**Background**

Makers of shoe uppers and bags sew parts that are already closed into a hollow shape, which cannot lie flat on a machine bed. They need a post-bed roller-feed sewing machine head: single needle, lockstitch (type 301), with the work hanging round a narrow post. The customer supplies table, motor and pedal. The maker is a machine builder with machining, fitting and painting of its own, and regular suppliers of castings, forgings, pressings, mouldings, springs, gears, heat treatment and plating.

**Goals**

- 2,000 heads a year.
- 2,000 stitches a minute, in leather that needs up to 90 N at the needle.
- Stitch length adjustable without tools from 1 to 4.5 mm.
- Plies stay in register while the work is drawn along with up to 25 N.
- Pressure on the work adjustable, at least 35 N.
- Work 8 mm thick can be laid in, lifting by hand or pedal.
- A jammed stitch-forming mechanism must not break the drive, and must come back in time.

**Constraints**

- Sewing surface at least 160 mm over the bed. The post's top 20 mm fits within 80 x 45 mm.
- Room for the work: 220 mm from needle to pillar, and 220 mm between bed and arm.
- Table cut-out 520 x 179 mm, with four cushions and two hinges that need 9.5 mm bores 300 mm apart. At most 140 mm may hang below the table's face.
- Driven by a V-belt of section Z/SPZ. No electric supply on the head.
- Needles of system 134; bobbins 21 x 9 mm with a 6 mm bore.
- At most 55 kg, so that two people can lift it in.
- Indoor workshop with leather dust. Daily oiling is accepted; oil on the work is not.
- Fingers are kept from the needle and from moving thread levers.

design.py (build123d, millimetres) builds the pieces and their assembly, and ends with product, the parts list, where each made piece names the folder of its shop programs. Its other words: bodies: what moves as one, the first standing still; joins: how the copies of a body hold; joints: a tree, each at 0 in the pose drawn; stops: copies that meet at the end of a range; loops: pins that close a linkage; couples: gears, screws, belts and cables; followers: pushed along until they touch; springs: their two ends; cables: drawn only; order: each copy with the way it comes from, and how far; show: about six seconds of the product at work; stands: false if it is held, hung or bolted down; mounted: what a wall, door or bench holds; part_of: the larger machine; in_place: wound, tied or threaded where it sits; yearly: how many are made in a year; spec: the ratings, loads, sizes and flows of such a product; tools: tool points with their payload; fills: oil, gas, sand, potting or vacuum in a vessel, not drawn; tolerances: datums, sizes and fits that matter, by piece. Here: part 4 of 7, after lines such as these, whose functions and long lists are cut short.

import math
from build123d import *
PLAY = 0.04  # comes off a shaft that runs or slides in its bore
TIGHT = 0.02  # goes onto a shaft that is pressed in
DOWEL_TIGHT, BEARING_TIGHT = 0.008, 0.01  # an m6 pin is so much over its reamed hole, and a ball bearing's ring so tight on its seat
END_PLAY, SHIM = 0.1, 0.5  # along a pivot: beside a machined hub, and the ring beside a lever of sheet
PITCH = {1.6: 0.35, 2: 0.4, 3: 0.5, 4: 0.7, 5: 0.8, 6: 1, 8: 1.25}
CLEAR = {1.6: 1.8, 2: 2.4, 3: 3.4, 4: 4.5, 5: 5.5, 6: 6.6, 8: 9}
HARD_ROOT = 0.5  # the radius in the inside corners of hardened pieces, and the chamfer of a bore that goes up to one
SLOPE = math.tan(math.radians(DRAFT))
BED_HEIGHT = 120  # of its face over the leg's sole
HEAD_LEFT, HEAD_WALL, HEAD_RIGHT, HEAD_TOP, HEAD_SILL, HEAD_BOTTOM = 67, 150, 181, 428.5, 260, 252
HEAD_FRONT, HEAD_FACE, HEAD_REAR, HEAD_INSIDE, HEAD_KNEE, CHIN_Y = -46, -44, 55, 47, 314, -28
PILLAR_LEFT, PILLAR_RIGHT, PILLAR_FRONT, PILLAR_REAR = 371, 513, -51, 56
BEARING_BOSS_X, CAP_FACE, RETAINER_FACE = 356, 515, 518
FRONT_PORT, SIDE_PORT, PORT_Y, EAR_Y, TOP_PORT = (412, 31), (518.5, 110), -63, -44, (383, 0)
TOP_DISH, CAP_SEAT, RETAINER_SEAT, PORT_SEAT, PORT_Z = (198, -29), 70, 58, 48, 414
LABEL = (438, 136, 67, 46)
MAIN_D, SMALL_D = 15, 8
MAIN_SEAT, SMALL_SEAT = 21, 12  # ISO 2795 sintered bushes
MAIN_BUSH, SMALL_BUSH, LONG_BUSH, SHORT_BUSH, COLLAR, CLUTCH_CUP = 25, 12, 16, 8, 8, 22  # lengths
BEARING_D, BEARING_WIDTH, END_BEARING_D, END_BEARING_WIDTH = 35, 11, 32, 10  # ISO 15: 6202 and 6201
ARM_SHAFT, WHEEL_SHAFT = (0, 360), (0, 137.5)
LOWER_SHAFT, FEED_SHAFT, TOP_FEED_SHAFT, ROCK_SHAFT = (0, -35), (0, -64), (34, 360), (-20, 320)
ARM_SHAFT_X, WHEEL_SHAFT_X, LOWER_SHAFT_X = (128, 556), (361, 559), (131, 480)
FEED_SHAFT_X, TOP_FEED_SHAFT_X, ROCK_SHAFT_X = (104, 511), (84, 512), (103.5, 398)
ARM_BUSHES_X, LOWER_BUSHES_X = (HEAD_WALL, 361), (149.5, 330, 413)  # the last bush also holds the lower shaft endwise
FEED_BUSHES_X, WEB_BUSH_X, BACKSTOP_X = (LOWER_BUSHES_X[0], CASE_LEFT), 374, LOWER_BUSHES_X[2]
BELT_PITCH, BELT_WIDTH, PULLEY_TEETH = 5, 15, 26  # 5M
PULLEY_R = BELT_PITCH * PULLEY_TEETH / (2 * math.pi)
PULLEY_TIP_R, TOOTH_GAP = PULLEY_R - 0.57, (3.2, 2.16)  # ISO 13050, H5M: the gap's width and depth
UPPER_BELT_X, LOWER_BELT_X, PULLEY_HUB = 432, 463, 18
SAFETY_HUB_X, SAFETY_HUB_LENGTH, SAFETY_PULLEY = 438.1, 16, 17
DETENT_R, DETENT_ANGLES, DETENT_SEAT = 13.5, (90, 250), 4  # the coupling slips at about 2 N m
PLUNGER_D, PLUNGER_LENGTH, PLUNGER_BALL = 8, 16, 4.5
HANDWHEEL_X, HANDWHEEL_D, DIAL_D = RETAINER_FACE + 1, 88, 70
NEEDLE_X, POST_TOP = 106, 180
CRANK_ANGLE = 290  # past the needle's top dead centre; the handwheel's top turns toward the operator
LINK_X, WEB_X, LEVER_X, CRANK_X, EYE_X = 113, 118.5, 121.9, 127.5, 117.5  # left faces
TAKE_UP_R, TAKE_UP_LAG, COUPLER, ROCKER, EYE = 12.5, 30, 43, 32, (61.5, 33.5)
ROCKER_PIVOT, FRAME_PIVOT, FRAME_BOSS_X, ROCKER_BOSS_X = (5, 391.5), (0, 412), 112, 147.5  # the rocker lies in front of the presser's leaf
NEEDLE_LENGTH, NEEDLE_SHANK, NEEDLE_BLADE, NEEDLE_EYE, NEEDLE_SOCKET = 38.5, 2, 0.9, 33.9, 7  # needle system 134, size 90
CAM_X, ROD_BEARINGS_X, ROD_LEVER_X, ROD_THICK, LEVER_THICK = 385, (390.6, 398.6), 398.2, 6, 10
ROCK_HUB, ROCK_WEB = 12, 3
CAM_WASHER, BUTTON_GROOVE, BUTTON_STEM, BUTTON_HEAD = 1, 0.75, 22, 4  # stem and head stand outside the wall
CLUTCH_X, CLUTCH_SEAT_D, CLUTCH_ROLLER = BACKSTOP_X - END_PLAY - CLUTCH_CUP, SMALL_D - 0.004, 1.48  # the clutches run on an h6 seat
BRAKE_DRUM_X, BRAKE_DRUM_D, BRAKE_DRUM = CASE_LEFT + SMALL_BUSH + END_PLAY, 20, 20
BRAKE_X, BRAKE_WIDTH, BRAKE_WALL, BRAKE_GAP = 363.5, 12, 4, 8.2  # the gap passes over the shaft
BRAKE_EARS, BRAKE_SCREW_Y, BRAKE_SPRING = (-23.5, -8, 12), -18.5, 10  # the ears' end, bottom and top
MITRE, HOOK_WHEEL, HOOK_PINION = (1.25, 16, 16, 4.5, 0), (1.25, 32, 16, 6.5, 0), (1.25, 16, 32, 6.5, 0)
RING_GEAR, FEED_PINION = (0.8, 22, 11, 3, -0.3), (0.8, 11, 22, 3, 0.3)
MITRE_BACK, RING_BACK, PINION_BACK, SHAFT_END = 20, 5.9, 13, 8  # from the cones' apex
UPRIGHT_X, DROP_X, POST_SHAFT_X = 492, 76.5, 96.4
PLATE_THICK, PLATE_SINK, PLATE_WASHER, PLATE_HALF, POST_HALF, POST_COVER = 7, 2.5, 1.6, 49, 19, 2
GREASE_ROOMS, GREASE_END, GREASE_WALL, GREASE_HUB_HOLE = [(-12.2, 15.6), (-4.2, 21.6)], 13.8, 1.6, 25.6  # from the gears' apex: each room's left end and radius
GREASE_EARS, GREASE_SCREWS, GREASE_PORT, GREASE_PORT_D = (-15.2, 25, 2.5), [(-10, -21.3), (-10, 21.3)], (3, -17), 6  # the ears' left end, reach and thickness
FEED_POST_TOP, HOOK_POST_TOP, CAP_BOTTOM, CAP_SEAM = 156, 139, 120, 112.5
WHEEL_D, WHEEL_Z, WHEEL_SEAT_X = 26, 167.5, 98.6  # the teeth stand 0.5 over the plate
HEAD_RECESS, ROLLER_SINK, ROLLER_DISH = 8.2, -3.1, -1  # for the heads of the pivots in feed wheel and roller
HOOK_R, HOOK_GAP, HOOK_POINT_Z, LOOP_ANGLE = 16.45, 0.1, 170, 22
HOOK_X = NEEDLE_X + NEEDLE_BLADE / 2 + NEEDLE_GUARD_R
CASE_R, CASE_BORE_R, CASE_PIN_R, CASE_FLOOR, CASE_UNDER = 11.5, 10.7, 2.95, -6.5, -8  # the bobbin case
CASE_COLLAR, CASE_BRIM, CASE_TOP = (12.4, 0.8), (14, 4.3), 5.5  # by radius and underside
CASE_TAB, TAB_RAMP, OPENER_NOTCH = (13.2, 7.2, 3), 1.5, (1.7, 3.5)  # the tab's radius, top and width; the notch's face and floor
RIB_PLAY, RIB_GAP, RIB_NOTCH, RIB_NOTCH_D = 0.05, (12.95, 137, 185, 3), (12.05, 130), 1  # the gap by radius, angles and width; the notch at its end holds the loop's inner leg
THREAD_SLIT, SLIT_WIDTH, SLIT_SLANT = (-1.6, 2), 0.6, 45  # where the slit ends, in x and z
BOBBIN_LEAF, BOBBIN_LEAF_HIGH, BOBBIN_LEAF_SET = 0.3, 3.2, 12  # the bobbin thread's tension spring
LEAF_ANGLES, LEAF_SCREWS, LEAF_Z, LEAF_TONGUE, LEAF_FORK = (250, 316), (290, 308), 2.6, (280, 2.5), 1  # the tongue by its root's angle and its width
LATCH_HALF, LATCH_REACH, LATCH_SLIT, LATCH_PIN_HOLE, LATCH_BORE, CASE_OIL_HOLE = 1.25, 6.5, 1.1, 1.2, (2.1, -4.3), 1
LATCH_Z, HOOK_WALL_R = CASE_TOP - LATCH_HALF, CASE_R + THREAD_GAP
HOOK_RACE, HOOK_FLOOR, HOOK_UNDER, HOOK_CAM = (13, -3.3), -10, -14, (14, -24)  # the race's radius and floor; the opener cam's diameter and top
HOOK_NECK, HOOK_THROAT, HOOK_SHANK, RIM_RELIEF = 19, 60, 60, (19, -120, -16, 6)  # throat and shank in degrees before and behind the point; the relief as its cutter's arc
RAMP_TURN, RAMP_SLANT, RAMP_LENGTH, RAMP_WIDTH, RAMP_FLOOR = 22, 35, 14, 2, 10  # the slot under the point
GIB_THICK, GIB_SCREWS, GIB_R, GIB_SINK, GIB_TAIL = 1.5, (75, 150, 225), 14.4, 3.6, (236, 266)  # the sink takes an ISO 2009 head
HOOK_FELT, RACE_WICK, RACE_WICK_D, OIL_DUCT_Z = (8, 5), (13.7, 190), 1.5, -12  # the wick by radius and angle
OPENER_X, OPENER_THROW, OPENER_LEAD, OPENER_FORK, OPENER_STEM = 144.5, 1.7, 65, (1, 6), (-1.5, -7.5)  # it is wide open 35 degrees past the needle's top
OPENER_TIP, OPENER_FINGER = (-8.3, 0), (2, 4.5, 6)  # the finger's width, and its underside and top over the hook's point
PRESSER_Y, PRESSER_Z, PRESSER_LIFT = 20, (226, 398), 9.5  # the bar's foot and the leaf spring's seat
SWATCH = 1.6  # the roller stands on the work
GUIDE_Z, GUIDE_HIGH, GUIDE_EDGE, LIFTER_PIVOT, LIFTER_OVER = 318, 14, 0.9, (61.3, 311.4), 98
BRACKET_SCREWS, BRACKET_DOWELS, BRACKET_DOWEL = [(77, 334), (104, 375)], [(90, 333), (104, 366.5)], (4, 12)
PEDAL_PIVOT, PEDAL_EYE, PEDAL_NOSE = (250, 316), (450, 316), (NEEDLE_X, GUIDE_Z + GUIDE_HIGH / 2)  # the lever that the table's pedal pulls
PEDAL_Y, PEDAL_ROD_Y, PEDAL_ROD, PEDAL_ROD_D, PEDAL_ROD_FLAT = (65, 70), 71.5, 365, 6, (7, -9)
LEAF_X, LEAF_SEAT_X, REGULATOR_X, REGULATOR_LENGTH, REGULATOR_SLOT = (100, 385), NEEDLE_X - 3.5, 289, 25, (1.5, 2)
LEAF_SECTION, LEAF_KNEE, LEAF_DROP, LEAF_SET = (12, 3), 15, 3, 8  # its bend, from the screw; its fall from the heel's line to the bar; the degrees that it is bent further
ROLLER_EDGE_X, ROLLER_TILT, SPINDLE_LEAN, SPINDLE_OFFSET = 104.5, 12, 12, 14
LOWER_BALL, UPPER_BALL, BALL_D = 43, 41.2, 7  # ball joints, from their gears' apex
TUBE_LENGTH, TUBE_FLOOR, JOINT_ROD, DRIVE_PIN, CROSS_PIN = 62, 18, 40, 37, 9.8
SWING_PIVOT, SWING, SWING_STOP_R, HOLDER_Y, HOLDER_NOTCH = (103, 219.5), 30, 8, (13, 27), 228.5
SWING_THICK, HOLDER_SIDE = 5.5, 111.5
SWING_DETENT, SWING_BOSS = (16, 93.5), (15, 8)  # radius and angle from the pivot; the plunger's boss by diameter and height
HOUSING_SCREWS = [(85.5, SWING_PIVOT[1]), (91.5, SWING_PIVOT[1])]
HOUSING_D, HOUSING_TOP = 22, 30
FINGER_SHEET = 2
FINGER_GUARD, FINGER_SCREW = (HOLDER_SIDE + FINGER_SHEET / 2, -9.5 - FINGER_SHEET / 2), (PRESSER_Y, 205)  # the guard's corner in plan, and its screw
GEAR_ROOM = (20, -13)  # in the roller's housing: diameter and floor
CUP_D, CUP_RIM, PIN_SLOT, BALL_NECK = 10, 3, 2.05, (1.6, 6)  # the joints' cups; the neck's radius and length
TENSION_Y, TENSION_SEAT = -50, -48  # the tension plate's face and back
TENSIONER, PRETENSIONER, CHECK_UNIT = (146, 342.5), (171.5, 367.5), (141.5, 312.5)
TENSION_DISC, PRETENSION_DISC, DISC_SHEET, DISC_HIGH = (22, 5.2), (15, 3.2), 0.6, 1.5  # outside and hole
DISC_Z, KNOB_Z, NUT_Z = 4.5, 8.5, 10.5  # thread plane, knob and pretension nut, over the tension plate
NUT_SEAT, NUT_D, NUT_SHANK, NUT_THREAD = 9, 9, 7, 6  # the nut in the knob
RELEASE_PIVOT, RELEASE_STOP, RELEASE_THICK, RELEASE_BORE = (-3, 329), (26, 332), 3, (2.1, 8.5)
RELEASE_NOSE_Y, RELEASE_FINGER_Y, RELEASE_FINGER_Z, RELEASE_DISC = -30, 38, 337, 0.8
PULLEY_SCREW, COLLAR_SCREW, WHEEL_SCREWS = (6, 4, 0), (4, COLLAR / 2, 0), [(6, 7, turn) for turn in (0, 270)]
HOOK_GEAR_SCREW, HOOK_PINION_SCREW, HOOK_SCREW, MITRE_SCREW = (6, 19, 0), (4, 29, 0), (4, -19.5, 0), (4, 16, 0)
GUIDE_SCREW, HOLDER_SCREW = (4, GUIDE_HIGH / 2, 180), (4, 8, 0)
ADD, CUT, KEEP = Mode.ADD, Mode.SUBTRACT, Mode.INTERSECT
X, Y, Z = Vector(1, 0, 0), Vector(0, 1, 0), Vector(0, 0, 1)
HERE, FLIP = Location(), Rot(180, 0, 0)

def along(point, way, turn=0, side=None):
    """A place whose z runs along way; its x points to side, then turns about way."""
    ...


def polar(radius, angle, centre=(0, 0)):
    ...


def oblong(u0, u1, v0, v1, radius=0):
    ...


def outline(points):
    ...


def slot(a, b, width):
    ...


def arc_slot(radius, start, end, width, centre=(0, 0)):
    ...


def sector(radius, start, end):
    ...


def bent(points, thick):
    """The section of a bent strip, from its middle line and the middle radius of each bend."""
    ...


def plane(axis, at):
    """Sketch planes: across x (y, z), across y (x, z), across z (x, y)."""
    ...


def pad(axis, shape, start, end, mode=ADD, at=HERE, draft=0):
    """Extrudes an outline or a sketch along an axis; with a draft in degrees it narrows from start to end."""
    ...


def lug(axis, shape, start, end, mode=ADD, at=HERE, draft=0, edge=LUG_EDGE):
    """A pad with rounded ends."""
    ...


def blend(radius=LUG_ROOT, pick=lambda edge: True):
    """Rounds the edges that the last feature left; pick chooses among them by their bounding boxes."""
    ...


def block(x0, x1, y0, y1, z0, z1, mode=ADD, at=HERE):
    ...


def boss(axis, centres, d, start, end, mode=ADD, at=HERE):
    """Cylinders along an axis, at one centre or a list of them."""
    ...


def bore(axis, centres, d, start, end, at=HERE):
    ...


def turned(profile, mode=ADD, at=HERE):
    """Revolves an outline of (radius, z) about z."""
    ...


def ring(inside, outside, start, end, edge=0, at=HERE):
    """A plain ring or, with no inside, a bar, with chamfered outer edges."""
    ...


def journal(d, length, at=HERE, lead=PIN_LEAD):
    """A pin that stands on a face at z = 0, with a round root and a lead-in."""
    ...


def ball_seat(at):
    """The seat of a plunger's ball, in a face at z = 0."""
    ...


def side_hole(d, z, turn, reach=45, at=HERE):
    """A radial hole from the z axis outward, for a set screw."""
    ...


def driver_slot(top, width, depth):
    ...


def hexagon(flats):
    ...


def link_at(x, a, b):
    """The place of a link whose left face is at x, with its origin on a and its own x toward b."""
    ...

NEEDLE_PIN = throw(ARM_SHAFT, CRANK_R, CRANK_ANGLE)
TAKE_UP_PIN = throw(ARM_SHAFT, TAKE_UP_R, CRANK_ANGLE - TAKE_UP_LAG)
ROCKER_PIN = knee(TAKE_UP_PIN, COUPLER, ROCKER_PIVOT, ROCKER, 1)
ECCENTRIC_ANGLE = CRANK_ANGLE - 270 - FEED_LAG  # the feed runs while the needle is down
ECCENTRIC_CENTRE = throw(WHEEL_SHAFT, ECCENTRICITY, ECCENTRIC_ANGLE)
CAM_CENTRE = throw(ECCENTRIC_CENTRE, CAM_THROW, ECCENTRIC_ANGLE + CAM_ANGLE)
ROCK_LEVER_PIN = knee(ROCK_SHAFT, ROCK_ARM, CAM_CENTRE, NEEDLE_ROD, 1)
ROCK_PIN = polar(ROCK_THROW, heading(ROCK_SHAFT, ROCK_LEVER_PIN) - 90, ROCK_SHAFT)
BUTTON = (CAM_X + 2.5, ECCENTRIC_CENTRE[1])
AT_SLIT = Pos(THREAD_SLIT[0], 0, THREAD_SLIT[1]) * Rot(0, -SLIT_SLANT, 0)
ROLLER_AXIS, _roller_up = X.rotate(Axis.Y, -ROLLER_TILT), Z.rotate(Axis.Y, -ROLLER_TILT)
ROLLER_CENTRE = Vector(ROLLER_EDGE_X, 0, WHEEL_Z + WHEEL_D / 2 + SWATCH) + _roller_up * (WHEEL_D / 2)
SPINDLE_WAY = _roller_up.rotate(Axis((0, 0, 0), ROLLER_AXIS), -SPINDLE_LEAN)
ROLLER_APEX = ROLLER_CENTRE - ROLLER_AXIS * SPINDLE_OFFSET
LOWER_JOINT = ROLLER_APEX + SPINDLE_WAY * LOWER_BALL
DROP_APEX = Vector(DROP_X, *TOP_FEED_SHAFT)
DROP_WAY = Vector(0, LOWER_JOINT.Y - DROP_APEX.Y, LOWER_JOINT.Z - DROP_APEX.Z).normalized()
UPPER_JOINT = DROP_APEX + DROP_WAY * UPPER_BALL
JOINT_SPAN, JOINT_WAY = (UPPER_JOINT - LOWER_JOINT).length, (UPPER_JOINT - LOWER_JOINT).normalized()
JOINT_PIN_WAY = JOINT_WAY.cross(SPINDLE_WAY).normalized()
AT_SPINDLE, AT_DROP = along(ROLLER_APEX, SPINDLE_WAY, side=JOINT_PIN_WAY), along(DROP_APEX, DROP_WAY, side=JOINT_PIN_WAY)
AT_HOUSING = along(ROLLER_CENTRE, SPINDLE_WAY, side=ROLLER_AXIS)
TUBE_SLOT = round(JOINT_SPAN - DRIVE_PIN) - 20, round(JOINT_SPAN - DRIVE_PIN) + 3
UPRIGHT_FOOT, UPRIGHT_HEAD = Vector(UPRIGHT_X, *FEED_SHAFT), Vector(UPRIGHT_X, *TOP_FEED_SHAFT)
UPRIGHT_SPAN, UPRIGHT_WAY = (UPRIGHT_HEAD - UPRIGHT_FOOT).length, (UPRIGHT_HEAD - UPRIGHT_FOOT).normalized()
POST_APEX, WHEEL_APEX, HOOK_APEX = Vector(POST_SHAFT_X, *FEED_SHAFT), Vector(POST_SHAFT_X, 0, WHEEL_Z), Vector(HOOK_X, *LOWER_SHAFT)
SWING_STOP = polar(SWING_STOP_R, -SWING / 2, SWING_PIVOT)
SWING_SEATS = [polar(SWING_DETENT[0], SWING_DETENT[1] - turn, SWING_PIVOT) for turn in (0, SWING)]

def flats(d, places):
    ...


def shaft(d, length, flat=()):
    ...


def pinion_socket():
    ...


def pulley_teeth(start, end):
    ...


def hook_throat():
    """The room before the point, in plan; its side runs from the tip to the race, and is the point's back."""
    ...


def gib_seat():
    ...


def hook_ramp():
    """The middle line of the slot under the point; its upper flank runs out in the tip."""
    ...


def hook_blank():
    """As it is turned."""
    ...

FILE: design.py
def make_hook():
    """Its point lies on +x at z = 0 and leads clockwise. The ramp under it takes the loop down below the bobbin case; the rim under the throat is the needle guard.
    Oil is thrown from the felt in its bore along a duct to the wick in its race."""
    foot, ledge, (cam, shoulder) = HOOK_POST_TOP + END_PLAY - HOOK_POINT_Z, HOOK_RACE[1], HOOK_CAM
    with BuildPart() as hook:
        add(hook_blank())
        journal(cam - PLAY, shoulder - foot, Pos(*polar(OPENER_THROW, -OPENER_LEAD), shoulder) * FLIP)
        pad("z", gib_seat(), -GIB_THICK, 1, CUT)
        pad("z", hook_throat(), ledge, 1, CUT)
        pad("x", slot(*hook_ramp(), RAMP_WIDTH), RAMP_FLOOR, 20, CUT, Rot(0, 0, RAMP_TURN))
        pad("z", arc_slot(*RIM_RELIEF), HOOK_UNDER, 1, CUT)  # lets the needle and its thread come down
        bore("z", (0, 0), SMALL_D, foot, 0)
        bore("z", [polar(GIB_R, turn) for turn in GIB_SCREWS], 1.6, -6.5, 0)
        bore("z", polar(*RACE_WICK), RACE_WICK_D, OIL_DUCT_Z, 0)
        side_hole(2 - PITCH[2], OIL_DUCT_Z, RACE_WICK[1])
        bore("x", (0, OIL_DUCT_Z), 2, RACE_WICK[0], 20, Rot(0, 0, RACE_WICK[1]))  # a set screw shuts the duct
        side_hole(*HOOK_SCREW)
    return hook.part


def make_hook_gib():
    """Lies flush in the hook, with a lead-in at its head and a pointed tail; z = 0 is its top."""
    head, (root, tip) = HOOK_SHANK + 1, GIB_TAIL
    with BuildPart() as gib:
        ring(2 * HOOK_WALL_R, 2 * HOOK_R, -GIB_THICK, 0)
        pad("z", sector(20, head, tip), -GIB_THICK, 0, KEEP)
        pad("z", [(0, 0), polar(HOOK_RACE[0] + 0.3, head - 1), polar(CASE_R, head + 14)], -GIB_THICK, 0, CUT)
        pad("z", [polar(HOOK_R + 0.2, root), polar(HOOK_WALL_R + 0.4, tip + 1), polar(25, tip)], -GIB_THICK, 0, CUT)
        for turn in GIB_SCREWS:
            turned([(0, 0), (GIB_SINK / 2, 0), (CLEAR[1.6] / 2, (CLEAR[1.6] - GIB_SINK) / 2), (CLEAR[1.6] / 2, -GIB_THICK), (0, -GIB_THICK)], CUT, Pos(*polar(GIB_R, turn)))
    return gib.part


def bobbin_case_blank(tab_width):
    """As it is turned and bored; of the ring on its brim, a tab of that width is left on -x."""
    (race, ledge), (collar, low), (brim, under), (tab, top, _) = HOOK_RACE, CASE_COLLAR, CASE_BRIM, CASE_TAB
    rib = [(race - RIB_PLAY, ledge + 0.02), (race - RIB_PLAY, -GIB_THICK - RIB_PLAY)]
    with BuildPart() as case:
        turned([(CASE_BORE_R, CASE_TOP), (tab, CASE_TOP), (tab, top), (CASE_BORE_R + TAB_RAMP, top), (CASE_BORE_R, top - TAB_RAMP)])
        block(-tab, tab_width / 2, -tab_width / 2, tab_width / 2, CASE_TOP, top, KEEP)
        turned([(0, CASE_UNDER), (CASE_R, CASE_UNDER, 2), (CASE_R, rib[0][1]), *rib, (CASE_R, rib[1][1]), (CASE_R, low), (collar, low), (collar, under), (brim, under, 0.55), (brim, CASE_TOP, 0.55),
                (CASE_BORE_R, CASE_TOP), (CASE_BORE_R, CASE_FLOOR), (CASE_PIN_R, CASE_FLOOR), (CASE_PIN_R, CASE_TOP - 0.5), (CASE_PIN_R - 0.5, CASE_TOP), (0, CASE_TOP)])
    return case.part


def opener_notch():
    return oblong(CASE_R, 18, -12, OPENER_NOTCH[0], 1.05)


def make_bobbin_case():
    """Its rib rides in the hook's race. The round brim carries the loop over the tension spring, pin and latch; the tab on -x stands between the needle plate's stops,
    and the notch on +x meets the opener. The bobbin thread goes down the slanting slit, whose end keeps it under the spring."""
    with BuildPart() as case:
        add(bobbin_case_blank(CASE_TAB[2]))
        pad("z", opener_notch(), OPENER_NOTCH[1], CASE_TOP, CUT)
        pad("z", arc_slot(*RIB_GAP), CASE_UNDER, -1, CUT)
        bore("z", polar(*RIB_NOTCH), RIB_NOTCH_D, CASE_UNDER, -1)
        for turn in LEAF_SCREWS:
            bore("x", (0, LEAF_Z), 1.6, 10, 14, Rot(0, 0, turn))
        block(0, 8, -15, -10, -SLIT_WIDTH / 2, SLIT_WIDTH / 2, CUT, AT_SLIT)
        block(-LATCH_SLIT / 2, LATCH_SLIT / 2, -4, 4, LATCH_Z - LATCH_HALF, CASE_TOP, CUT)
        bore("z", (0, 0), *LATCH_BORE, CASE_TOP)
        bore("z", (0, 0), CASE_OIL_HOLE, CASE_UNDER, LATCH_BORE[1])  # a drop on the latch runs down to the hook's felt
        bore("x", (0, LATCH_Z), LATCH_PIN_HOLE, -4, CASE_R)  # drill and punch come through the notch, where no thread runs
    return case.part


def make_bobbin_latch():
    """Lies over the bobbin or stands upright; a sprung ball under its square heel holds it either way."""
    with BuildPart() as latch:
        pad("y", [(-LATCH_HALF, -LATCH_HALF, 0.7), (LATCH_REACH - 1.5, -LATCH_HALF, 1), (LATCH_REACH + 0.5, LATCH_HALF, 0.5), (-LATCH_HALF, LATCH_HALF, 0.7)], -0.5, 0.5)
        bore("y", (0, 0), LATCH_PIN_HOLE + END_PLAY, -0.5, 0.5)
    return latch.part


def make_bobbin_spring():
    """Leaf spring under the case's brim, rolled tighter than it sits; the bobbin thread leaves by the fork in its tongue, and the nearer screw sets its grip."""
    r, half, (root, width) = CASE_COLLAR[0], BOBBIN_LEAF_HIGH / 2, LEAF_TONGUE
    with BuildPart() as leaf:
        ring(2 * r, 2 * (r + BOBBIN_LEAF), -half, half)
        pad("z", sector(20, *LEAF_ANGLES), -half, half, KEEP)
        pad("z", sector(20, LEAF_ANGLES[0] - 5, root), width - half, half, CUT)
        side_hole(LEAF_FORK, THREAD_SLIT[1] - LEAF_Z, LEAF_ANGLES[0])
        for turn in LEAF_SCREWS:
            side_hole(CLEAR[1.6], 0, turn)
    return leaf.part


def make_case_opener():
    """Its finger turns the bobbin case off its stop while the take-up draws the loop out."""
    reach, (under, top) = OPENER_X - HOOK_X, (HOOK_POINT_Z + z - HOOK_POST_TOP for z in OPENER_FINGER[1:])
    with BuildPart() as opener:
        pad("z", [(2, -10.5, 3), (4.8, -2.5, 4), (4.8, 3, 4), (-10, 10.5, 4), (-reach - 4, 10.5, 1), (-reach - 4, -10.5, 1)], *OPENER_FORK)
        pad("z", slot((-reach - 10, 0), (-reach + 2, 0), HOOK_CAM[0]), *OPENER_FORK, CUT)
        ring(0, 8, END_PLAY, 10 - END_PLAY)
        blend(HARD_ROOT)
        boss("z", OPENER_STEM, 4.5, OPENER_FORK[1] - 1, top)
        blend(HARD_ROOT)
        pad("z", slot(OPENER_STEM, OPENER_TIP, OPENER_FINGER[0]), under, top)
        bore("y", (-reach, sum(OPENER_FORK) / 2), 3, -12, 0)  # for the felt that oils the cam
        bore("z", (0, 0), 4, 0, 10)
    return opener.part


# ---------------------------------------------------------------- Presser and roller


def head_bracket_casting():
    with BuildPart() as bracket:
        pad("z", [(-8.5, -22), (9, -22), (9, 9, 6), (-8.5, 9, 6)], MITRE_BACK + END_PLAY, MITRE_BACK + END_PLAY + SMALL_BUSH, at=along(DROP_APEX, DROP_WAY))
        pad("x", [(11.5, 362, 2), (25, 362, 2), (25, 350, 4), (42.6, 350, 1.5), (42.6, 346), (HEAD_INSIDE, 346), (HEAD_INSIDE, 381), (11.5, 381, 2)], DROP_X + MITRE_BACK + END_PLAY, 112)
        pad("y", [(70, 328), (96, 328, 3), (100, 343, 3), (112, 345), (112, 355), (89, 355), (89, 338, 3), (70, 338)], 42.6, HEAD_INSIDE)
        block(60, 120, HEAD_INSIDE, 60, 300, 400, CUT)
    return bracket.part

def make_head_bracket():
    """Guides the presser bar's top and carries the mitre pair that drives the roller."""
    with BuildPart() as bracket:
        add(head_bracket_casting())
        bore("z", (0, 0), SMALL_SEAT, MITRE_BACK, 34, AT_DROP)
        bore("x", TOP_FEED_SHAFT, SMALL_SEAT, 90, 113)
        bore("z", (NEEDLE_X, PRESSER_Y), SMALL_D, 345, 382)
        bore("y", BRACKET_SCREWS, 5, HEAD_INSIDE - 10, HEAD_INSIDE)
        bore("y", BRACKET_DOWELS, BRACKET_DOWEL[0], HEAD_INSIDE - 5.5, HEAD_INSIDE)
    return bracket.part


def make_presser_bar():
    return shaft(SMALL_D, PRESSER_Z[1] - PRESSER_Z[0], FLATS["Presser bar"])


def make_presser_guide():
    """Its tail runs in the head's slot and lies over the lifter."""
    with BuildPart() as guide:
        pad("z", [(-9, -7, 2), (6.5, -7, 2), (6.5, 7), (2.45, 7, 3.1), (2.45, 56), (-2.45, 56), (-2.45, 7, 3.1), (-9, 7, 2)], 0, GUIDE_HIGH)
        chamfer(guide.edges().filter_by(Plane.XY), GUIDE_EDGE)  # clears the round corners of the slot
        pad("x", oblong(PEDAL_Y[0] - PRESSER_Y - 2, PEDAL_Y[1] - PRESSER_Y + 2, 3, 11, 1.6), -3, 3, CUT)
        bore("z", (0, 0), SMALL_D, 0, 14)
        side_hole(*GUIDE_SCREW)
    return guide.part


def make_presser_lifter():
    """Cam along +x, handle along -y; raised, it lies past centre against the head."""
    heel = HEAD_REAR - LIFTER_PIVOT[0]
    with BuildPart() as lifter:
        pad("z", slot((0, 0), (PRESSER_LIFT, 0), 10), 0, 5)
        pad("z", [(-5, 0), (heel, -6), (heel, -10, 2), (2, -32, 20), (8, -54, 2.5), (15, -52, 2.5), (8, -28, 20), (5, 0)], 0, 5)
        bore("z", (0, 0), 5, 0, 6)
    return lifter.part


def make_pedal_lever():
    """Its round nose lies in the window of the presser guide's tail."""
    (nose_x, nose_z), (eye_x, _) = nose, eye = [(x - PEDAL_PIVOT[0], z - PEDAL_PIVOT[1]) for x, z in (PEDAL_NOSE, PEDAL_EYE)]
    thick = PEDAL_Y[1] - PEDAL_Y[0]
    with BuildPart() as lever:
        pad("y", [(nose_x, nose_z - 3.2), (0, -12, 20), (eye_x, -4), (eye_x, 4), (0, 12, 20), (nose_x, nose_z + 3.2)], 0, thick)
        boss("y", nose, 8 - PLAY, 0, thick)
        boss("y", eye, 12, 0, thick)
        bore("y", (0, 0), 5, 0, thick)
        bore("y", eye, 4, 0, thick)
    return lever.part


def make_pedal_rod():
    """Hangs from its hammered eye through the bed; the pedal's chain hooks into its foot."""
    (top, neck), half, thick = PEDAL_ROD_FLAT, 0.98 * PEDAL_ROD_D, 0.2 * PEDAL_ROD_D
    with BuildPart() as rod:
        ring(0, PEDAL_ROD_D, -PEDAL_ROD, neck - 6 * thick)
        block(-half, half, -thick, thick, neck, top)
        loft([plane("z", neck) * outline(oblong(-half, half, -thick, thick)), plane("z", neck - 6 * thick) * Face(Wire.make_circle(PEDAL_ROD_D / 2))])
        bore("y", (0, 0), 5.1, -3, 3)
        bore("x", (0, 6 - PEDAL_ROD), 3, -3, 3)  # along the wall of the gear case
    return rod.part


def make_presser_leaf_spring():
    """Leaf spring, drawn as fitted; free, its tip hangs 23 lower, which gives 40 N."""
    (width, thick), (tip, heel) = LEAF_SECTION, (x - REGULATOR_X for x in LEAF_X)
    fall = LEAF_DROP * (tip + LEAF_KNEE) / (LEAF_SEAT_X - REGULATOR_X + LEAF_KNEE)
    with BuildPart() as leaf:
        pad("y", bent([(heel, thick / 2), (-LEAF_KNEE, thick / 2, 21.5), (tip, thick / 2 - fall)], thick), -width / 2, width / 2)
        bore("z", (0, 0), 3.2, 0, thick)
    return leaf.part


def make_pressure_screw():
    with BuildPart() as screw:
        turned([(0, -2.5), (1.5, -2.5), (1.5, 0), (3.4, 0), (4, 0.6), (4, REGULATOR_LENGTH - 0.5), (3.5, REGULATOR_LENGTH), (0, REGULATOR_LENGTH)])
        driver_slot(REGULATOR_LENGTH, *REGULATOR_SLOT)
    return screw.part


def make_roller_holder():
    with BuildPart() as holder:
        pad("y", [(99, 211), (101.5, 208, 4.2), (101.5, 198, 1), (HOLDER_SIDE, 198, 1), (HOLDER_SIDE, 211, 4.2), (115.5, 215), (115.5, HOLDER_NOTCH - 2), (113.5, HOLDER_NOTCH + 2, 4.2), (113.5, 239, 1), (99, 239, 1)], *HOLDER_Y)
        pad("y", slot((113.5, HOLDER_NOTCH), (120, HOLDER_NOTCH), 5), *HOLDER_Y, CUT)
        bore("z", (NEEDLE_X, PRESSER_Y), SMALL_D, PRESSER_Z[0], 242)
        side_hole(*HOLDER_SCREW, at=AT_PRESSER_BAR)
        bore("x", FINGER_SCREW, 3, 101, HOLDER_SIDE)
        bore("y", SWING_PIVOT, 4, *HOLDER_Y)
        bore("y", SWING_STOP, 3, HOLDER_Y[1] - 6, HOLDER_Y[1])
        for centre in SWING_SEATS:
            ball_seat(rear(centre, HOLDER_Y[1]))
    return holder.part


def make_finger_guard():
    """Reaches round the needle from the roller holder's side and arches over the roller's front."""
    (side, face), (y, z) = FINGER_GUARD, FINGER_SCREW
    with BuildPart() as guard:
        pad("z", bent([(95, face), (side, face, 1.5 * FINGER_SHEET), (side, y + 4)], FINGER_SHEET), z - 4, 222)
        pad("y", [(96.5, 208, 0.8), (98.5, 206, 0.8), (104, 210.5, 5), (108.8, z - 4, 1), (side + 2, z - 4), (side + 2, z + 4), (108.8, z + 4, 1),
                  (106.5, 213.5, 1.5), (106.5, 220.5, 0.8), (102.5, 220.5, 0.8), (102.5, 213.5, 1.5)], face - 2, y + 5, KEEP)
        bore("x", FINGER_SCREW, CLEAR[3], side - 1, side + 1)
    return guard.part


def make_swing_bar():
    """The plunger in its ear holds the roller at work or swung aside."""
    (x, z), ear, (d, high) = SWING_PIVOT, polar(*SWING_DETENT), SWING_BOSS
    with BuildPart() as bar:
        pad("y", [(-21, -5.5), (18, -5.5), (18, 5.5), (-21, 5.5, 3)], 0, SWING_THICK)
        pad("y", oblong(ear[0] - d / 2, ear[0] + d / 2, 0, ear[1]), 0, SWING_THICK)
        blend(3.2, lambda edge: edge.size.Y > 1)
        boss("y", ear, d, 0, high)
        bore("y", ear, PLUNGER_D, 0, high)
        bore("y", (0, 0), 5, 0, SWING_THICK)
        bore("y", (14, 0), 4, 0, SWING_THICK)  # takes an edge guide
        bore("y", [(u - x, v - z) for u, v in HOUSING_SCREWS], CLEAR[3], 0, SWING_THICK)
        pad("y", arc_slot(SWING_STOP_R, -SWING / 2, SWING / 2, 3.05), 0, SWING_THICK, CUT)
    return bar.part


def roller_housing_casting():
    """Its origin is the middle of the roller's face; x is the roller's axis, z the spindle's."""
    at_lug = AT_HOUSING.inverse() * Pos((HOUSING_SCREWS[0][0] + HOUSING_SCREWS[1][0]) / 2, 0, SWING_PIVOT[1]) * Rot(0, -ROLLER_TILT, 0)
    r, top = HOUSING_D / 2, HOUSING_TOP
    with BuildPart() as housing:
        turned([(0, -6.5), (2, -6.5, 2), (7, 0, 6), (r, 14, 10), (r, top - 3.5, 1), (r + 0.8, top - 2.5, 1), (r + 0.8, top, 1), (0, top)], at=Pos(-SPINDLE_OFFSET, 0))
        with BuildPart():
            lug("y", oblong(-7.7, 6, -5, 5, 1.5), 11, 35, at=at_lug, edge=1)
            block(-9, 9, HOLDER_Y[1], 40, -9, 9, CUT, at_lug)
        blend(0.6)
        pad("y", [(-7, -8), (0, -8), (0, 16.5), (-7, 15, 1)], -15, 15, CUT)  # room for the roller
    return housing.part


def make_roller_housing():
    with BuildPart() as housing:
        add(roller_housing_casting())
        bore("z", (-SPINDLE_OFFSET, 0), SMALL_SEAT, 5, HOUSING_TOP + 1)
        bore("z", (-SPINDLE_OFFSET, 0), 14, HOUSING_TOP, 45)
        pad("x", slot((0, 0), (0, -10), GEAR_ROOM[0]), GEAR_ROOM[1], 0, CUT)
        bore("x", (0, 0), 3, -25, -12)
        bore("y", HOUSING_SCREWS, 3, HOLDER_Y[1] - 8, HOLDER_Y[1], AT_HOUSING.inverse())
    return housing.part


def make_presser_roller():
    """z = 0 is its face; the tread is a knurled cone that lies flat on the work."""
    r, back = WHEEL_D / 2, RING_BACK - SPINDLE_OFFSET
    with BuildPart() as roller:
        turned([(HEAD_RECESS / 2, ROLLER_DISH), (10.5, ROLLER_DISH, 1), (11.5, 0), (r, 0), (r - 2.5 * math.tan(math.radians(ROLLER_TILT)), -2.5), (10, -6), (6, -6, 1), (6, back),
                (4 + TIGHT / 2, back, HARD_ROOT), (4 + TIGHT / 2, -12.6), (3.7, -12.9), (2, -12.9), (2, ROLLER_SINK), (HEAD_RECESS / 2, ROLLER_SINK, HARD_ROOT)])
        with PolarLocations(0, 48):
            with Locations(Pos(r, 0, 0) * Rot(0, ROLLER_TILT, 0) * Rot(0, 0, 45)):
                Box(0.6, 0.6, 8, mode=CUT)
    return roller.part


def joint_cup(start, shoulder, ball):
    """A journal that ends in a cup for a ball, slotted for the ball's cross pin."""
    r, rim = BALL_D / 2, ball + CUP_RIM
    ring(0, CUP_D + 1.5 * TIGHT, shoulder, rim, 0.2)
    journal(SMALL_D - PLAY, shoulder - start, Pos(0, 0, shoulder) * FLIP)
    turned([(0, ball - r), (r, ball - r, HARD_ROOT), (r, rim - 0.7), (r + 0.7, rim), (0, rim)], CUT)
    driver_slot(rim, PIN_SLOT, CUP_RIM + r)


def make_roller_spindle():
    with BuildPart() as spindle:
        joint_cup(PINION_BACK, PINION_BACK + LONG_BUSH + 2 * END_PLAY, LOWER_BALL)
        pinion_socket()
    return spindle.part


def make_drop_spindle():
    with BuildPart() as spindle:
        joint_cup(SHAFT_END, MITRE_BACK + SMALL_BUSH + 2 * END_PLAY, UPPER_BALL)
        flats(SMALL_D, FLATS["Drop spindle"])
    return spindle.part


def make_joint_sleeve():
    """Keeps the cross pin in; z = 0 is the ball's centre."""
    with BuildPart() as sleeve:
        turned([(CUP_D / 2, -8.8), (5.7, -8.8), (6.25, -3), (6.25, CUP_RIM - 0.4), (5.85, CUP_RIM), (CUP_D / 2, CUP_RIM)])
    return sleeve.part


def ball_end():
    Sphere((BALL_D - PLAY) / 2, rotation=(0, 0, 90))
    bore("x", (0, 0), PIN_SLOT, -4, 4)


def make_joint_tube():
    with BuildPart() as tube:
        ball_end()
        turned([(0, 2), (BALL_NECK[0], 2), BALL_NECK, (4.5, 18), (4.5, TUBE_LENGTH), (2.5, TUBE_LENGTH), (2.5, TUBE_FLOOR), (0, TUBE_FLOOR)])
        pad("x", slot((0, TUBE_SLOT[0]), (0, TUBE_SLOT[1]), PIN_SLOT), -5, 5, CUT)
    return tube.part


def make_joint_rod():
    r = (5 - PLAY) / 2
    with BuildPart() as rod:
        ball_end()
        turned([(0, 2), (BALL_NECK[0], 2), BALL_NECK, (r, 8), (r, JOINT_ROD - 0.3), (r - 0.3, JOINT_ROD), (0, JOINT_ROD)])
        bore("x", (0, DRIVE_PIN), 2, -3, 3)
    return rod.part


def make_swatch():
    """The sample of two plies that the head is sewn off with."""
    with BuildPart() as swatch:
        pad("z", [(-20, -13), (31, -47), (42, 10), (-8, 28)], 0, SWATCH / 2)
        pad("z", [(-30, 14), (29, -38), (38, 37), (-18, 36)], SWATCH / 2, SWATCH)
        pad("z", slot((0, -2.6), (0, 2.6), 1.6), 0, SWATCH, CUT)
    return swatch.part


# ---------------------------------------------------------------- Bought parts

CAP_HEADS = {3: (5.5, 2.5), 4: (7, 3), 5: (8.5, 4), 6: (10, 5), 8: (13, 6)}  # ISO 4762: head, key
ROUND_HEADS = {("pan", 3): (5.6, 2.4), ("pan", 4): (8, 3.1), ("button", 3): (5.7, 1.65), ("button", 4): (7.6, 2.2)}  # ISO 7045, ISO 7380
SHOULDERS = {4: (3, 7, 7, 3, 2), 5: (4, 8, 9, 4, 2.5), 6: (5, 9.5, 10, 4.5, 3), 8: (6, 11, 13, 5.5, 4)}  # thread, its length, head, its height, key


def shank(d, length):
    return [(0, -length), (0.4 * d, -length), (d / 2, 0.1 * d - length), (d / 2, 0)]


def make_cap_screw(d, length):
    head, key = CAP_HEADS[d]
    with BuildPart() as screw:
        turned([*shank(d, length), (head / 2, 0), (head / 2, 0.9 * d), (head / 2 - 0.08 * d, d), (0, d)])
        pad("z", hexagon(key), 0.45 * d, d, CUT)
    return screw.part


def make_round_head_screw(kind, d, length):
    head, high = ROUND_HEADS[kind, d]
    with BuildPart() as screw:
        turned([*shank(d, length), (head / 2, 0), (head / 2, high, high * (0.6 if kind == "pan" else 0.85)), (0, high)])
        if kind == "pan":
            for turn in (0, 90):
                pad("y", [(-0.5 * d, high), (-0.15 * d, 0.4 * high), (0.15 * d, 0.4 * high), (0.5 * d, high)], -0.11 * d, 0.11 * d, CUT, Rot(0, 0, turn))
        else:
            pad("z", hexagon(d / 2 + 0.5), 0.4 * high, high, CUT)
    return screw.part


def make_set_screw(d, length):
    with BuildPart() as screw:
        turned([*shank(d, length), (0, 0)])
        pad("z", hexagon(d / 2), -0.39 * length, 0, CUT)
    return screw.part


def make_shoulder_screw(d, length):
    thread, reach, head, high, key = SHOULDERS[d]
    r = (d - PLAY) / 2
    with BuildPart() as screw:
        turned([*shank(thread, reach), (r, 0), (r, length), (head / 2, length), (head / 2, length + high, 0.4), (0, length + high)])
        pad("z", hexagon(key), length + high / 2, length + high, CUT)
    return screw.part


def make_ring(inside, outside, length, edge=0):
    """Rollers, washers, felts, bearing rings and coil springs."""
    with BuildPart() as piece:
        ring(inside, outside, 0, length, edge)
    return piece.part


def make_dowel(d, length):
    """ISO 2338, m6."""
    return make_ring(0, d + DOWEL_TIGHT, length, 0.3 if d < 6 else 0.5)


def make_grooved_pin(d, length, middle=False):
    """The ridges beside its grooves grip on its first half (ISO 8745) or on its middle third (ISO 8742)."""
    start, end = (length / 3, 2 * length / 3) if middle else (0.5, length / 2)
    with BuildPart() as pin:
        ring(0, d, 0, length, 0.2)
        ring(0, d + 2 * TIGHT, start, end)  # the ridges as driven in
    return pin.part


def make_bush(inside, outside, length):
    """ISO 2795 or ISO 3547; as sold it is 0.03 over its seat, and it is drawn as pressed in."""
    with BuildPart() as piece:
        ring(inside, outside, 0, length)
        chamfer(piece.edges().filter_by(GeomType.CIRCLE), 0.4)
    return piece.part


def make_collar(d, outside):
    with BuildPart() as collar:
        ring(d, outside, 0, COLLAR, 0.4)
        side_hole(*COLLAR_SCREW)
    return collar.part


def make_clip(groove, outside, thick, gap):
    with BuildPart() as clip:
        ring(groove, outside, 0, thick)
        block(0, outside, -gap / 2, gap / 2, 0, thick, CUT)
    return clip.part


def make_wave_washer(inside, outside, thick, high, waves):
    """Squeezed to that height."""
    rise = (high - thick) / 2
    rims = [Edge.make_spline([(*polar(d / 2, turn), rise * (1 + math.cos(math.radians(waves * turn)))) for turn in range(0, 360, 5)], periodic=True) for d in (inside, outside)]
    with BuildPart() as washer:
        extrude(Face.make_surface_from_curves(*rims), thick, dir=Z)
    return washer.part


def make_thin_nut():
    """ISO 4035, M4."""
    with BuildPart() as nut:
        pad("z", hexagon(7), 0, 2)
        turned([(2, 0), (3.5, 0), (4.1, 0.45), (4.1, 1.55), (3.5, 2), (2, 2)], KEEP)
    return nut.part


def make_slotted_screw():
    """ISO 1580, M1.6 x 2."""
    with BuildPart() as screw:
        turned([*shank(1.6, 2), (1.6, 0), (1.6, 1, 0.5), (0, 1)])
        driver_slot(1, 0.4, 0.4)
    return screw.part


def make_countersunk_screw():
    """ISO 2009, M1.6 x 4; z = 0 is the top of its head."""
    with BuildPart() as screw:
        turned([*shank(1.6, 4)[:-1], (0.8, -1), (1.5, -0.3), (1.5, 0), (0, 0)])
        driver_slot(0, 0.4, 0.4)
    return screw.part


def make_grease_plug():
    """Its bead snaps in behind the wall."""
    r = GREASE_PORT_D / 2
    with BuildPart() as plug:
        turned([(0, 1.5), (r + 1.25, 1.5, 0.6), (r + 1.25, 0), (r, 0), (r, -GREASE_WALL), (r + 0.3, -GREASE_WALL - 0.3), (r - 0.4, -4.5), (r - 1, -4.5), (r - 1, 0), (0, 0)])
    return plug.part


def make_drive_rivet():
    with BuildPart() as rivet:
        turned([*shank(2, 5), (2, 0), (2, 1.3, 1.2), (0, 1.3)])
    return rivet.part


def make_sealing_cap():
    """DIN 443; its rim springs into the bore."""
    with BuildPart() as cap:
        turned([(5.2, 0), (6.04, 0), (6.04, 4.5, 1.5), (0, 4.5), (0, 3.7), (5.2, 3.7, 0.7)])
    return cap.part


def make_ball_plunger():
    """z = 0 is its nose."""
    with BuildPart() as plunger:
        ring(0, PLUNGER_D, -PLUNGER_LENGTH, 0, 0.6)
        bore("z", (0, 0), PLUNGER_BALL + END_PLAY, -10, -0.3)
        bore("z", (0, 0), PLUNGER_BALL - PLAY, -0.3, 0)  # rolled in over the ball
        driver_slot(1.5 - PLUNGER_LENGTH, 1.2, 1.5)
    return plunger.part


def make_clutch_cup():
    r = (SMALL_SEAT + TIGHT) / 2  # a drawn cup takes its size from its seat
    with BuildPart() as cup:
        turned([(4.3, 0), (r, 0, 0.4), (r, CLUTCH_CUP, 0.4), (4.3, CLUTCH_CUP), (4.3, CLUTCH_CUP - 0.5), (5.5, CLUTCH_CUP - 0.5), (5.5, 0.5), (4.3, 0.5)])
    return cup.part


def make_clutch_rollers():
    with BuildPart() as rollers:
        ring(8.9, 10.2, 0.6, CLUTCH_CUP - 0.6)  # the cage with its springs
        for row in ((1.5, 4.5), (6.5, 15.5), (17.5, 20.5)):  # the clutch lies between two bearings
            boss("z", [polar((CLUTCH_SEAT_D + CLUTCH_ROLLER) / 2, 40 * k) for k in range(9)], CLUTCH_ROLLER, *row)
    return rollers.part


def make_timing_pulley():
    with BuildPart() as pulley:
        ring(0, 30, 0, 8)
        ring(0, 45, 8, 9.5)
        pulley_teeth(9.5, 26.5)
        ring(0, 45, 26.5, 28)
        bore("z", (0, 0), MAIN_D, 0, 28)
        side_hole(*PULLEY_SCREW)
    return pulley.part


def make_timing_belt(span):
    """Round two equal pulleys at the origin and at x = span."""
    with BuildPart() as belt:
        pad("z", slot((0, 0), (span, 0), 2 * (PULLEY_R + 1.17)), -BELT_WIDTH / 2, BELT_WIDTH / 2)
        pad("z", slot((0, 0), (span, 0), 2 * PULLEY_TIP_R), -BELT_WIDTH / 2, BELT_WIDTH / 2, CUT)
    return belt.part


def make_needle():
    """System 134, size 90; z = 0 is its butt."""
    with BuildPart() as needle:
        turned([(0, -NEEDLE_LENGTH), (NEEDLE_BLADE / 2, -35.5), (NEEDLE_BLADE / 2, -15), (NEEDLE_SHANK / 2, -12), (NEEDLE_SHANK / 2, 0), (0, 0)])
        pad("x", slot((0, -NEEDLE_EYE - 0.9), (0, -NEEDLE_EYE - 0.2), 0.4), -1, 1, CUT)
    return needle.part


def make_bobbin():
    with BuildPart() as bobbin:
        turned([(3, 0), (10.5, 0), (10.5, 0.7), (3.8, 0.7), (3.8, 8.3), (10.5, 8.3), (10.5, 9), (3, 9)])
    return bobbin.part


def make_warning_label():
    with BuildPart() as label:
        pad("z", oblong(-LABEL[2] / 2, LABEL[2] / 2, -LABEL[3] / 2, LABEL[3] / 2, 1), 0, 0.2)
    return label.part


def make_knurled_nut():
    with BuildPart() as nut:
        turned([(1.5, 0), (3, 0), (3, 3.9, 0.5), (6, 3.9, 0.4), (6, 6.9, 0.4), (1.5, 6.9)])
    return nut.part


# ---------------------------------------------------------------- Places

MACHINE = Pos(0, 0, BED_HEIGHT)


def on(shaft, x, turn=0):
    return along((x, *shaft), X, turn)


def front(centre, y, turn=0):
    return along((centre[0], y, centre[1]), -Y, turn)


def rear(centre, y):
    return along((centre[0], y, centre[1]), Y)


def up(place, z):
    return place * Pos(0, 0, z)


def grub(hub, screw, shaft_d, flat=0, length=None):
    """A set screw in a hub, its tip on the shaft or on a flat of that depth."""
    d, z, turn = screw
    return hub * Rot(0, 0, turn) * along(((shaft_d - PLAY) / 2 - flat + (length or d), 0, z), X)


def meshed(apex, way, turn, mate_way, mate_turn, mate):
    """The places of two bevel gears, a gap of the first on a tooth of the second; the turns are whole teeth."""
    return along(apex, way, turn, mate_way), along(apex, mate_way, mate_turn + 180 / mate[1], way)


AT_HANDWHEEL, AT_CRANK = on(WHEEL_SHAFT, HANDWHEEL_X), on(ARM_SHAFT, CRANK_X, CRANK_ANGLE - TAKE_UP_LAG)
AT_ECCENTRIC = on(ECCENTRIC_CENTRE, CAM_X, ECCENTRIC_ANGLE)
AT_ARM_BEARING, AT_WHEEL_BEARING = on(ARM_SHAFT, CAP_FACE - BEARING_WIDTH), on(WHEEL_SHAFT, RETAINER_FACE - BEARING_WIDTH)
AT_SAFETY_HUB = on(LOWER_SHAFT, SAFETY_HUB_X, 135)
AT_ROCK_LEVER, AT_ROCK_CRANK = link_at(WEB_BUSH_X + SMALL_BUSH + END_PLAY, ROCK_SHAFT, ROCK_LEVER_PIN), link_at(ROCK_SHAFT_X[0] - ROCK_WEB, ROCK_SHAFT, ROCK_PIN)
AT_HOOK_GEAR, AT_HOOK_PINION = meshed(HOOK_APEX, X, 135, Z, 90, HOOK_PINION)
AT_WHEEL_GEAR, AT_WHEEL_PINION = meshed(WHEEL_APEX, X, 0, -Z, 0, FEED_PINION)
AT_ROLLER_GEAR, AT_ROLLER_PINION = meshed(ROLLER_APEX, ROLLER_AXIS, 0, SPINDLE_WAY, 0, FEED_PINION)
AT_WHEEL, AT_ROLLER = on((0, WHEEL_Z), WHEEL_SEAT_X), along(ROLLER_CENTRE, ROLLER_AXIS)
AT_TUBE, AT_ROD = along(LOWER_JOINT, JOINT_WAY, side=JOINT_PIN_WAY), along(UPPER_JOINT, -JOINT_WAY, side=JOINT_PIN_WAY)
AT_GUIDE, AT_BUTTON = Pos(NEEDLE_X, PRESSER_Y, GUIDE_Z), rear(BUTTON, PILLAR_REAR)
AT_TENSIONER, AT_PRETENSIONER, AT_CHECK_UNIT = (front(centre, TENSION_Y) for centre in (TENSIONER, PRETENSIONER, CHECK_UNIT))
ARM_SHAFT_TURN = CRANK_ANGLE - TAKE_UP_LAG - 180
PULLEYS = {"arm pulley": on(ARM_SHAFT, UPPER_BELT_X - PULLEY_HUB, ARM_SHAFT_TURN), "upper drive pulley": on(WHEEL_SHAFT, UPPER_BELT_X - PULLEY_HUB, 270),
           "lower drive pulley": on(WHEEL_SHAFT, LOWER_BELT_X - PULLEY_HUB, 270)}
MITRES = dict(zip(("feed mitre", "post mitre", "case mitre", "foot mitre", "pillar mitre", "top mitre", "head mitre", "drop mitre"), (
    *meshed(POST_APEX, X, 180, Z, 90, MITRE), *meshed(UPRIGHT_FOOT, -X, 180, UPRIGHT_WAY, 90, MITRE),
    *meshed(UPRIGHT_HEAD, -X, 180, -UPRIGHT_WAY, 0, MITRE), *meshed(DROP_APEX, X, 180, DROP_WAY, 180, MITRE))))
SMALL_COLLARS = {"clutch collar": on(FEED_SHAFT, CLUTCH_X - END_PLAY - COLLAR, 180), "feed collar": on(TOP_FEED_SHAFT, WEB_BUSH_X + SMALL_BUSH + END_PLAY, 35),
                 "rock collar": on(ROCK_SHAFT, HEAD_WALL - END_PLAY - COLLAR, 225)}
AT_BRAKE_DRUM, AT_BRAKE_BAND = on(FEED_SHAFT, BRAKE_DRUM_X, 180), on(FEED_SHAFT, BRAKE_X, -90)
AT_BRAKE_SPRING = along((BRAKE_X, BRAKE_SCREW_Y, FEED_SHAFT[1] + BRAKE_EARS[1]), -Z)
PLUNGERS = {"first plunger": AT_SAFETY_HUB * Pos(*polar(DETENT_R, DETENT_ANGLES[0]), SAFETY_HUB_LENGTH),
            "second plunger": AT_SAFETY_HUB * Pos(*polar(DETENT_R, DETENT_ANGLES[1]), SAFETY_HUB_LENGTH), "swing plunger": front(SWING_SEATS[0], HOLDER_Y[1] + END_PLAY)}
MAIN_COLLARS = {"pulley collar": up(AT_SAFETY_HUB, SAFETY_HUB_LENGTH + SAFETY_PULLEY + 2 * END_PLAY), "thrust collar": on(LOWER_SHAFT, LOWER_BUSHES_X[2] - END_PLAY - COLLAR, 107)}
ROD_BEARINGS = {lot: on(CAM_CENTRE, x) for lot, x in zip(("feed rod", "needle rod"), ROD_BEARINGS_X)}
PIN_BEARINGS = {"link": on(NEEDLE_PIN, LINK_X), "take-up": on(TAKE_UP_PIN, LEVER_X)}
AT_ROCKER = link_at(CRANK_X + END_PLAY, ROCKER_PIVOT, ROCKER_PIN)
AT_GREASE_PLUG = along((HOOK_X + GREASE_PORT[0], -GREASE_ROOMS[1][1] - GREASE_WALL - (GREASE_PORT[1] - LOWER_SHAFT[1]) * SLOPE, GREASE_PORT[1]), (0, -1, -SLOPE))
AT_WHEEL_SHAFT, AT_ARM_SHAFT, AT_LOWER_SHAFT = on(WHEEL_SHAFT, WHEEL_SHAFT_X[0]), on(ARM_SHAFT, ARM_SHAFT_X[0], ARM_SHAFT_TURN), on(LOWER_SHAFT, LOWER_SHAFT_X[0], 135)
AT_FEED_SHAFT, AT_TOP_FEED_SHAFT = up(MITRES["feed mitre"], FEED_SHAFT_X[0] - POST_SHAFT_X), up(MITRES["head mitre"], TOP_FEED_SHAFT_X[0] - DROP_X)
AT_UPRIGHT_SHAFT, AT_POST_SHAFT = up(MITRES["foot mitre"], SHAFT_END), up(MITRES["post mitre"], WHEEL_Z - FEED_SHAFT[1]) * FLIP
AT_ROCK_SHAFT, AT_HOOK_SHAFT, AT_PRESSER_BAR = up(AT_ROCK_CRANK, ROCK_WEB), up(AT_HOOK_PINION, 16), Pos(NEEDLE_X, PRESSER_Y, PRESSER_Z[0])
AT_CASE, LATCH_SPRING = Pos(HOOK_X, 0, HOOK_POINT_Z), LATCH_Z - LATCH_HALF - 1.66 - LATCH_BORE[1]
AT_LATCH = up(AT_CASE, LATCH_Z) * Rot(0, 0, -90)  # it lies the way that the loop sweeps over it
AT_RELEASE_LEVER, RELEASE_PIN = Pos(ROCKER_BOSS_X - 0.05 - RELEASE_THICK / 2, *RELEASE_PIVOT), RELEASE_NOSE_Y - TENSION_Y + DISC_Z + DISC_HIGH - 0.2
SPRING_Z = DISC_Z + DISC_HIGH
BUTTON_SPRING, JOINT_SPRING = BUTTON_STEM, JOINT_SPAN - JOINT_ROD - TUBE_FLOOR
TENSION_SPRING, PRETENSION_SPRING = KNOB_Z + NUT_SEAT - SPRING_Z - RELEASE_DISC, NUT_Z - SPRING_Z

# Pieces with several copies, and fasteners: what each lot is for, and its places.
PLACES = {
    "Post cover": {"front post cover": [Pos(0, -POST_HALF - POST_COVER, 0)], "rear post cover": [Pos(0, POST_HALF, 0)]},
    "Bearing plug": {"bearing plugs": [along((BEARING_BOSS_X, *WHEEL_SHAFT), -X), Pos(*TOP_PORT, PORT_Z)]},
    "Bearing retainer": {"wheel retainer": [on(WHEEL_SHAFT, RETAINER_FACE)], "arm retainer": [on(ARM_SHAFT, CAP_FACE)]},
    "Mitre gear": {lot: [place] for lot, place in MITRES.items()},
    "Ring gear": {"wheel gear": [AT_WHEEL_GEAR], "roller gear": [AT_ROLLER_GEAR]},
    "Feed pinion": {"wheel pinion": [AT_WHEEL_PINION], "roller pinion": [AT_ROLLER_PINION]},

    "Joint sleeve": {"lower sleeve": [up(AT_SPINDLE, LOWER_BALL)], "upper sleeve": [up(AT_DROP, UPPER_BALL)]},
    "Tension disc": {"inner disc": [up(AT_TENSIONER, DISC_Z) * FLIP], "outer disc": [up(AT_TENSIONER, DISC_Z)]},
    "Pretension disc": {"inner small disc": [up(AT_PRETENSIONER, DISC_Z) * FLIP], "outer small disc": [up(AT_PRETENSIONER, DISC_Z)]},
    "Timing pulley": {lot: [place] for lot, place in PULLEYS.items()},
    "Main bearing outer ring": {"arm outer ring": [AT_ARM_BEARING], "wheel outer ring": [AT_WHEEL_BEARING]},
    "Main bearing inner ring": {"arm inner ring": [AT_ARM_BEARING], "wheel inner ring": [AT_WHEEL_BEARING]},
    **{f"{piece} {side} ring": {f"{lot} {side} ring": [place] for lot, place in bearings.items()}
       for piece, bearings in (("Rod bearing", ROD_BEARINGS), ("Pin bearing", PIN_BEARINGS)) for side in ("outer", "inner")},
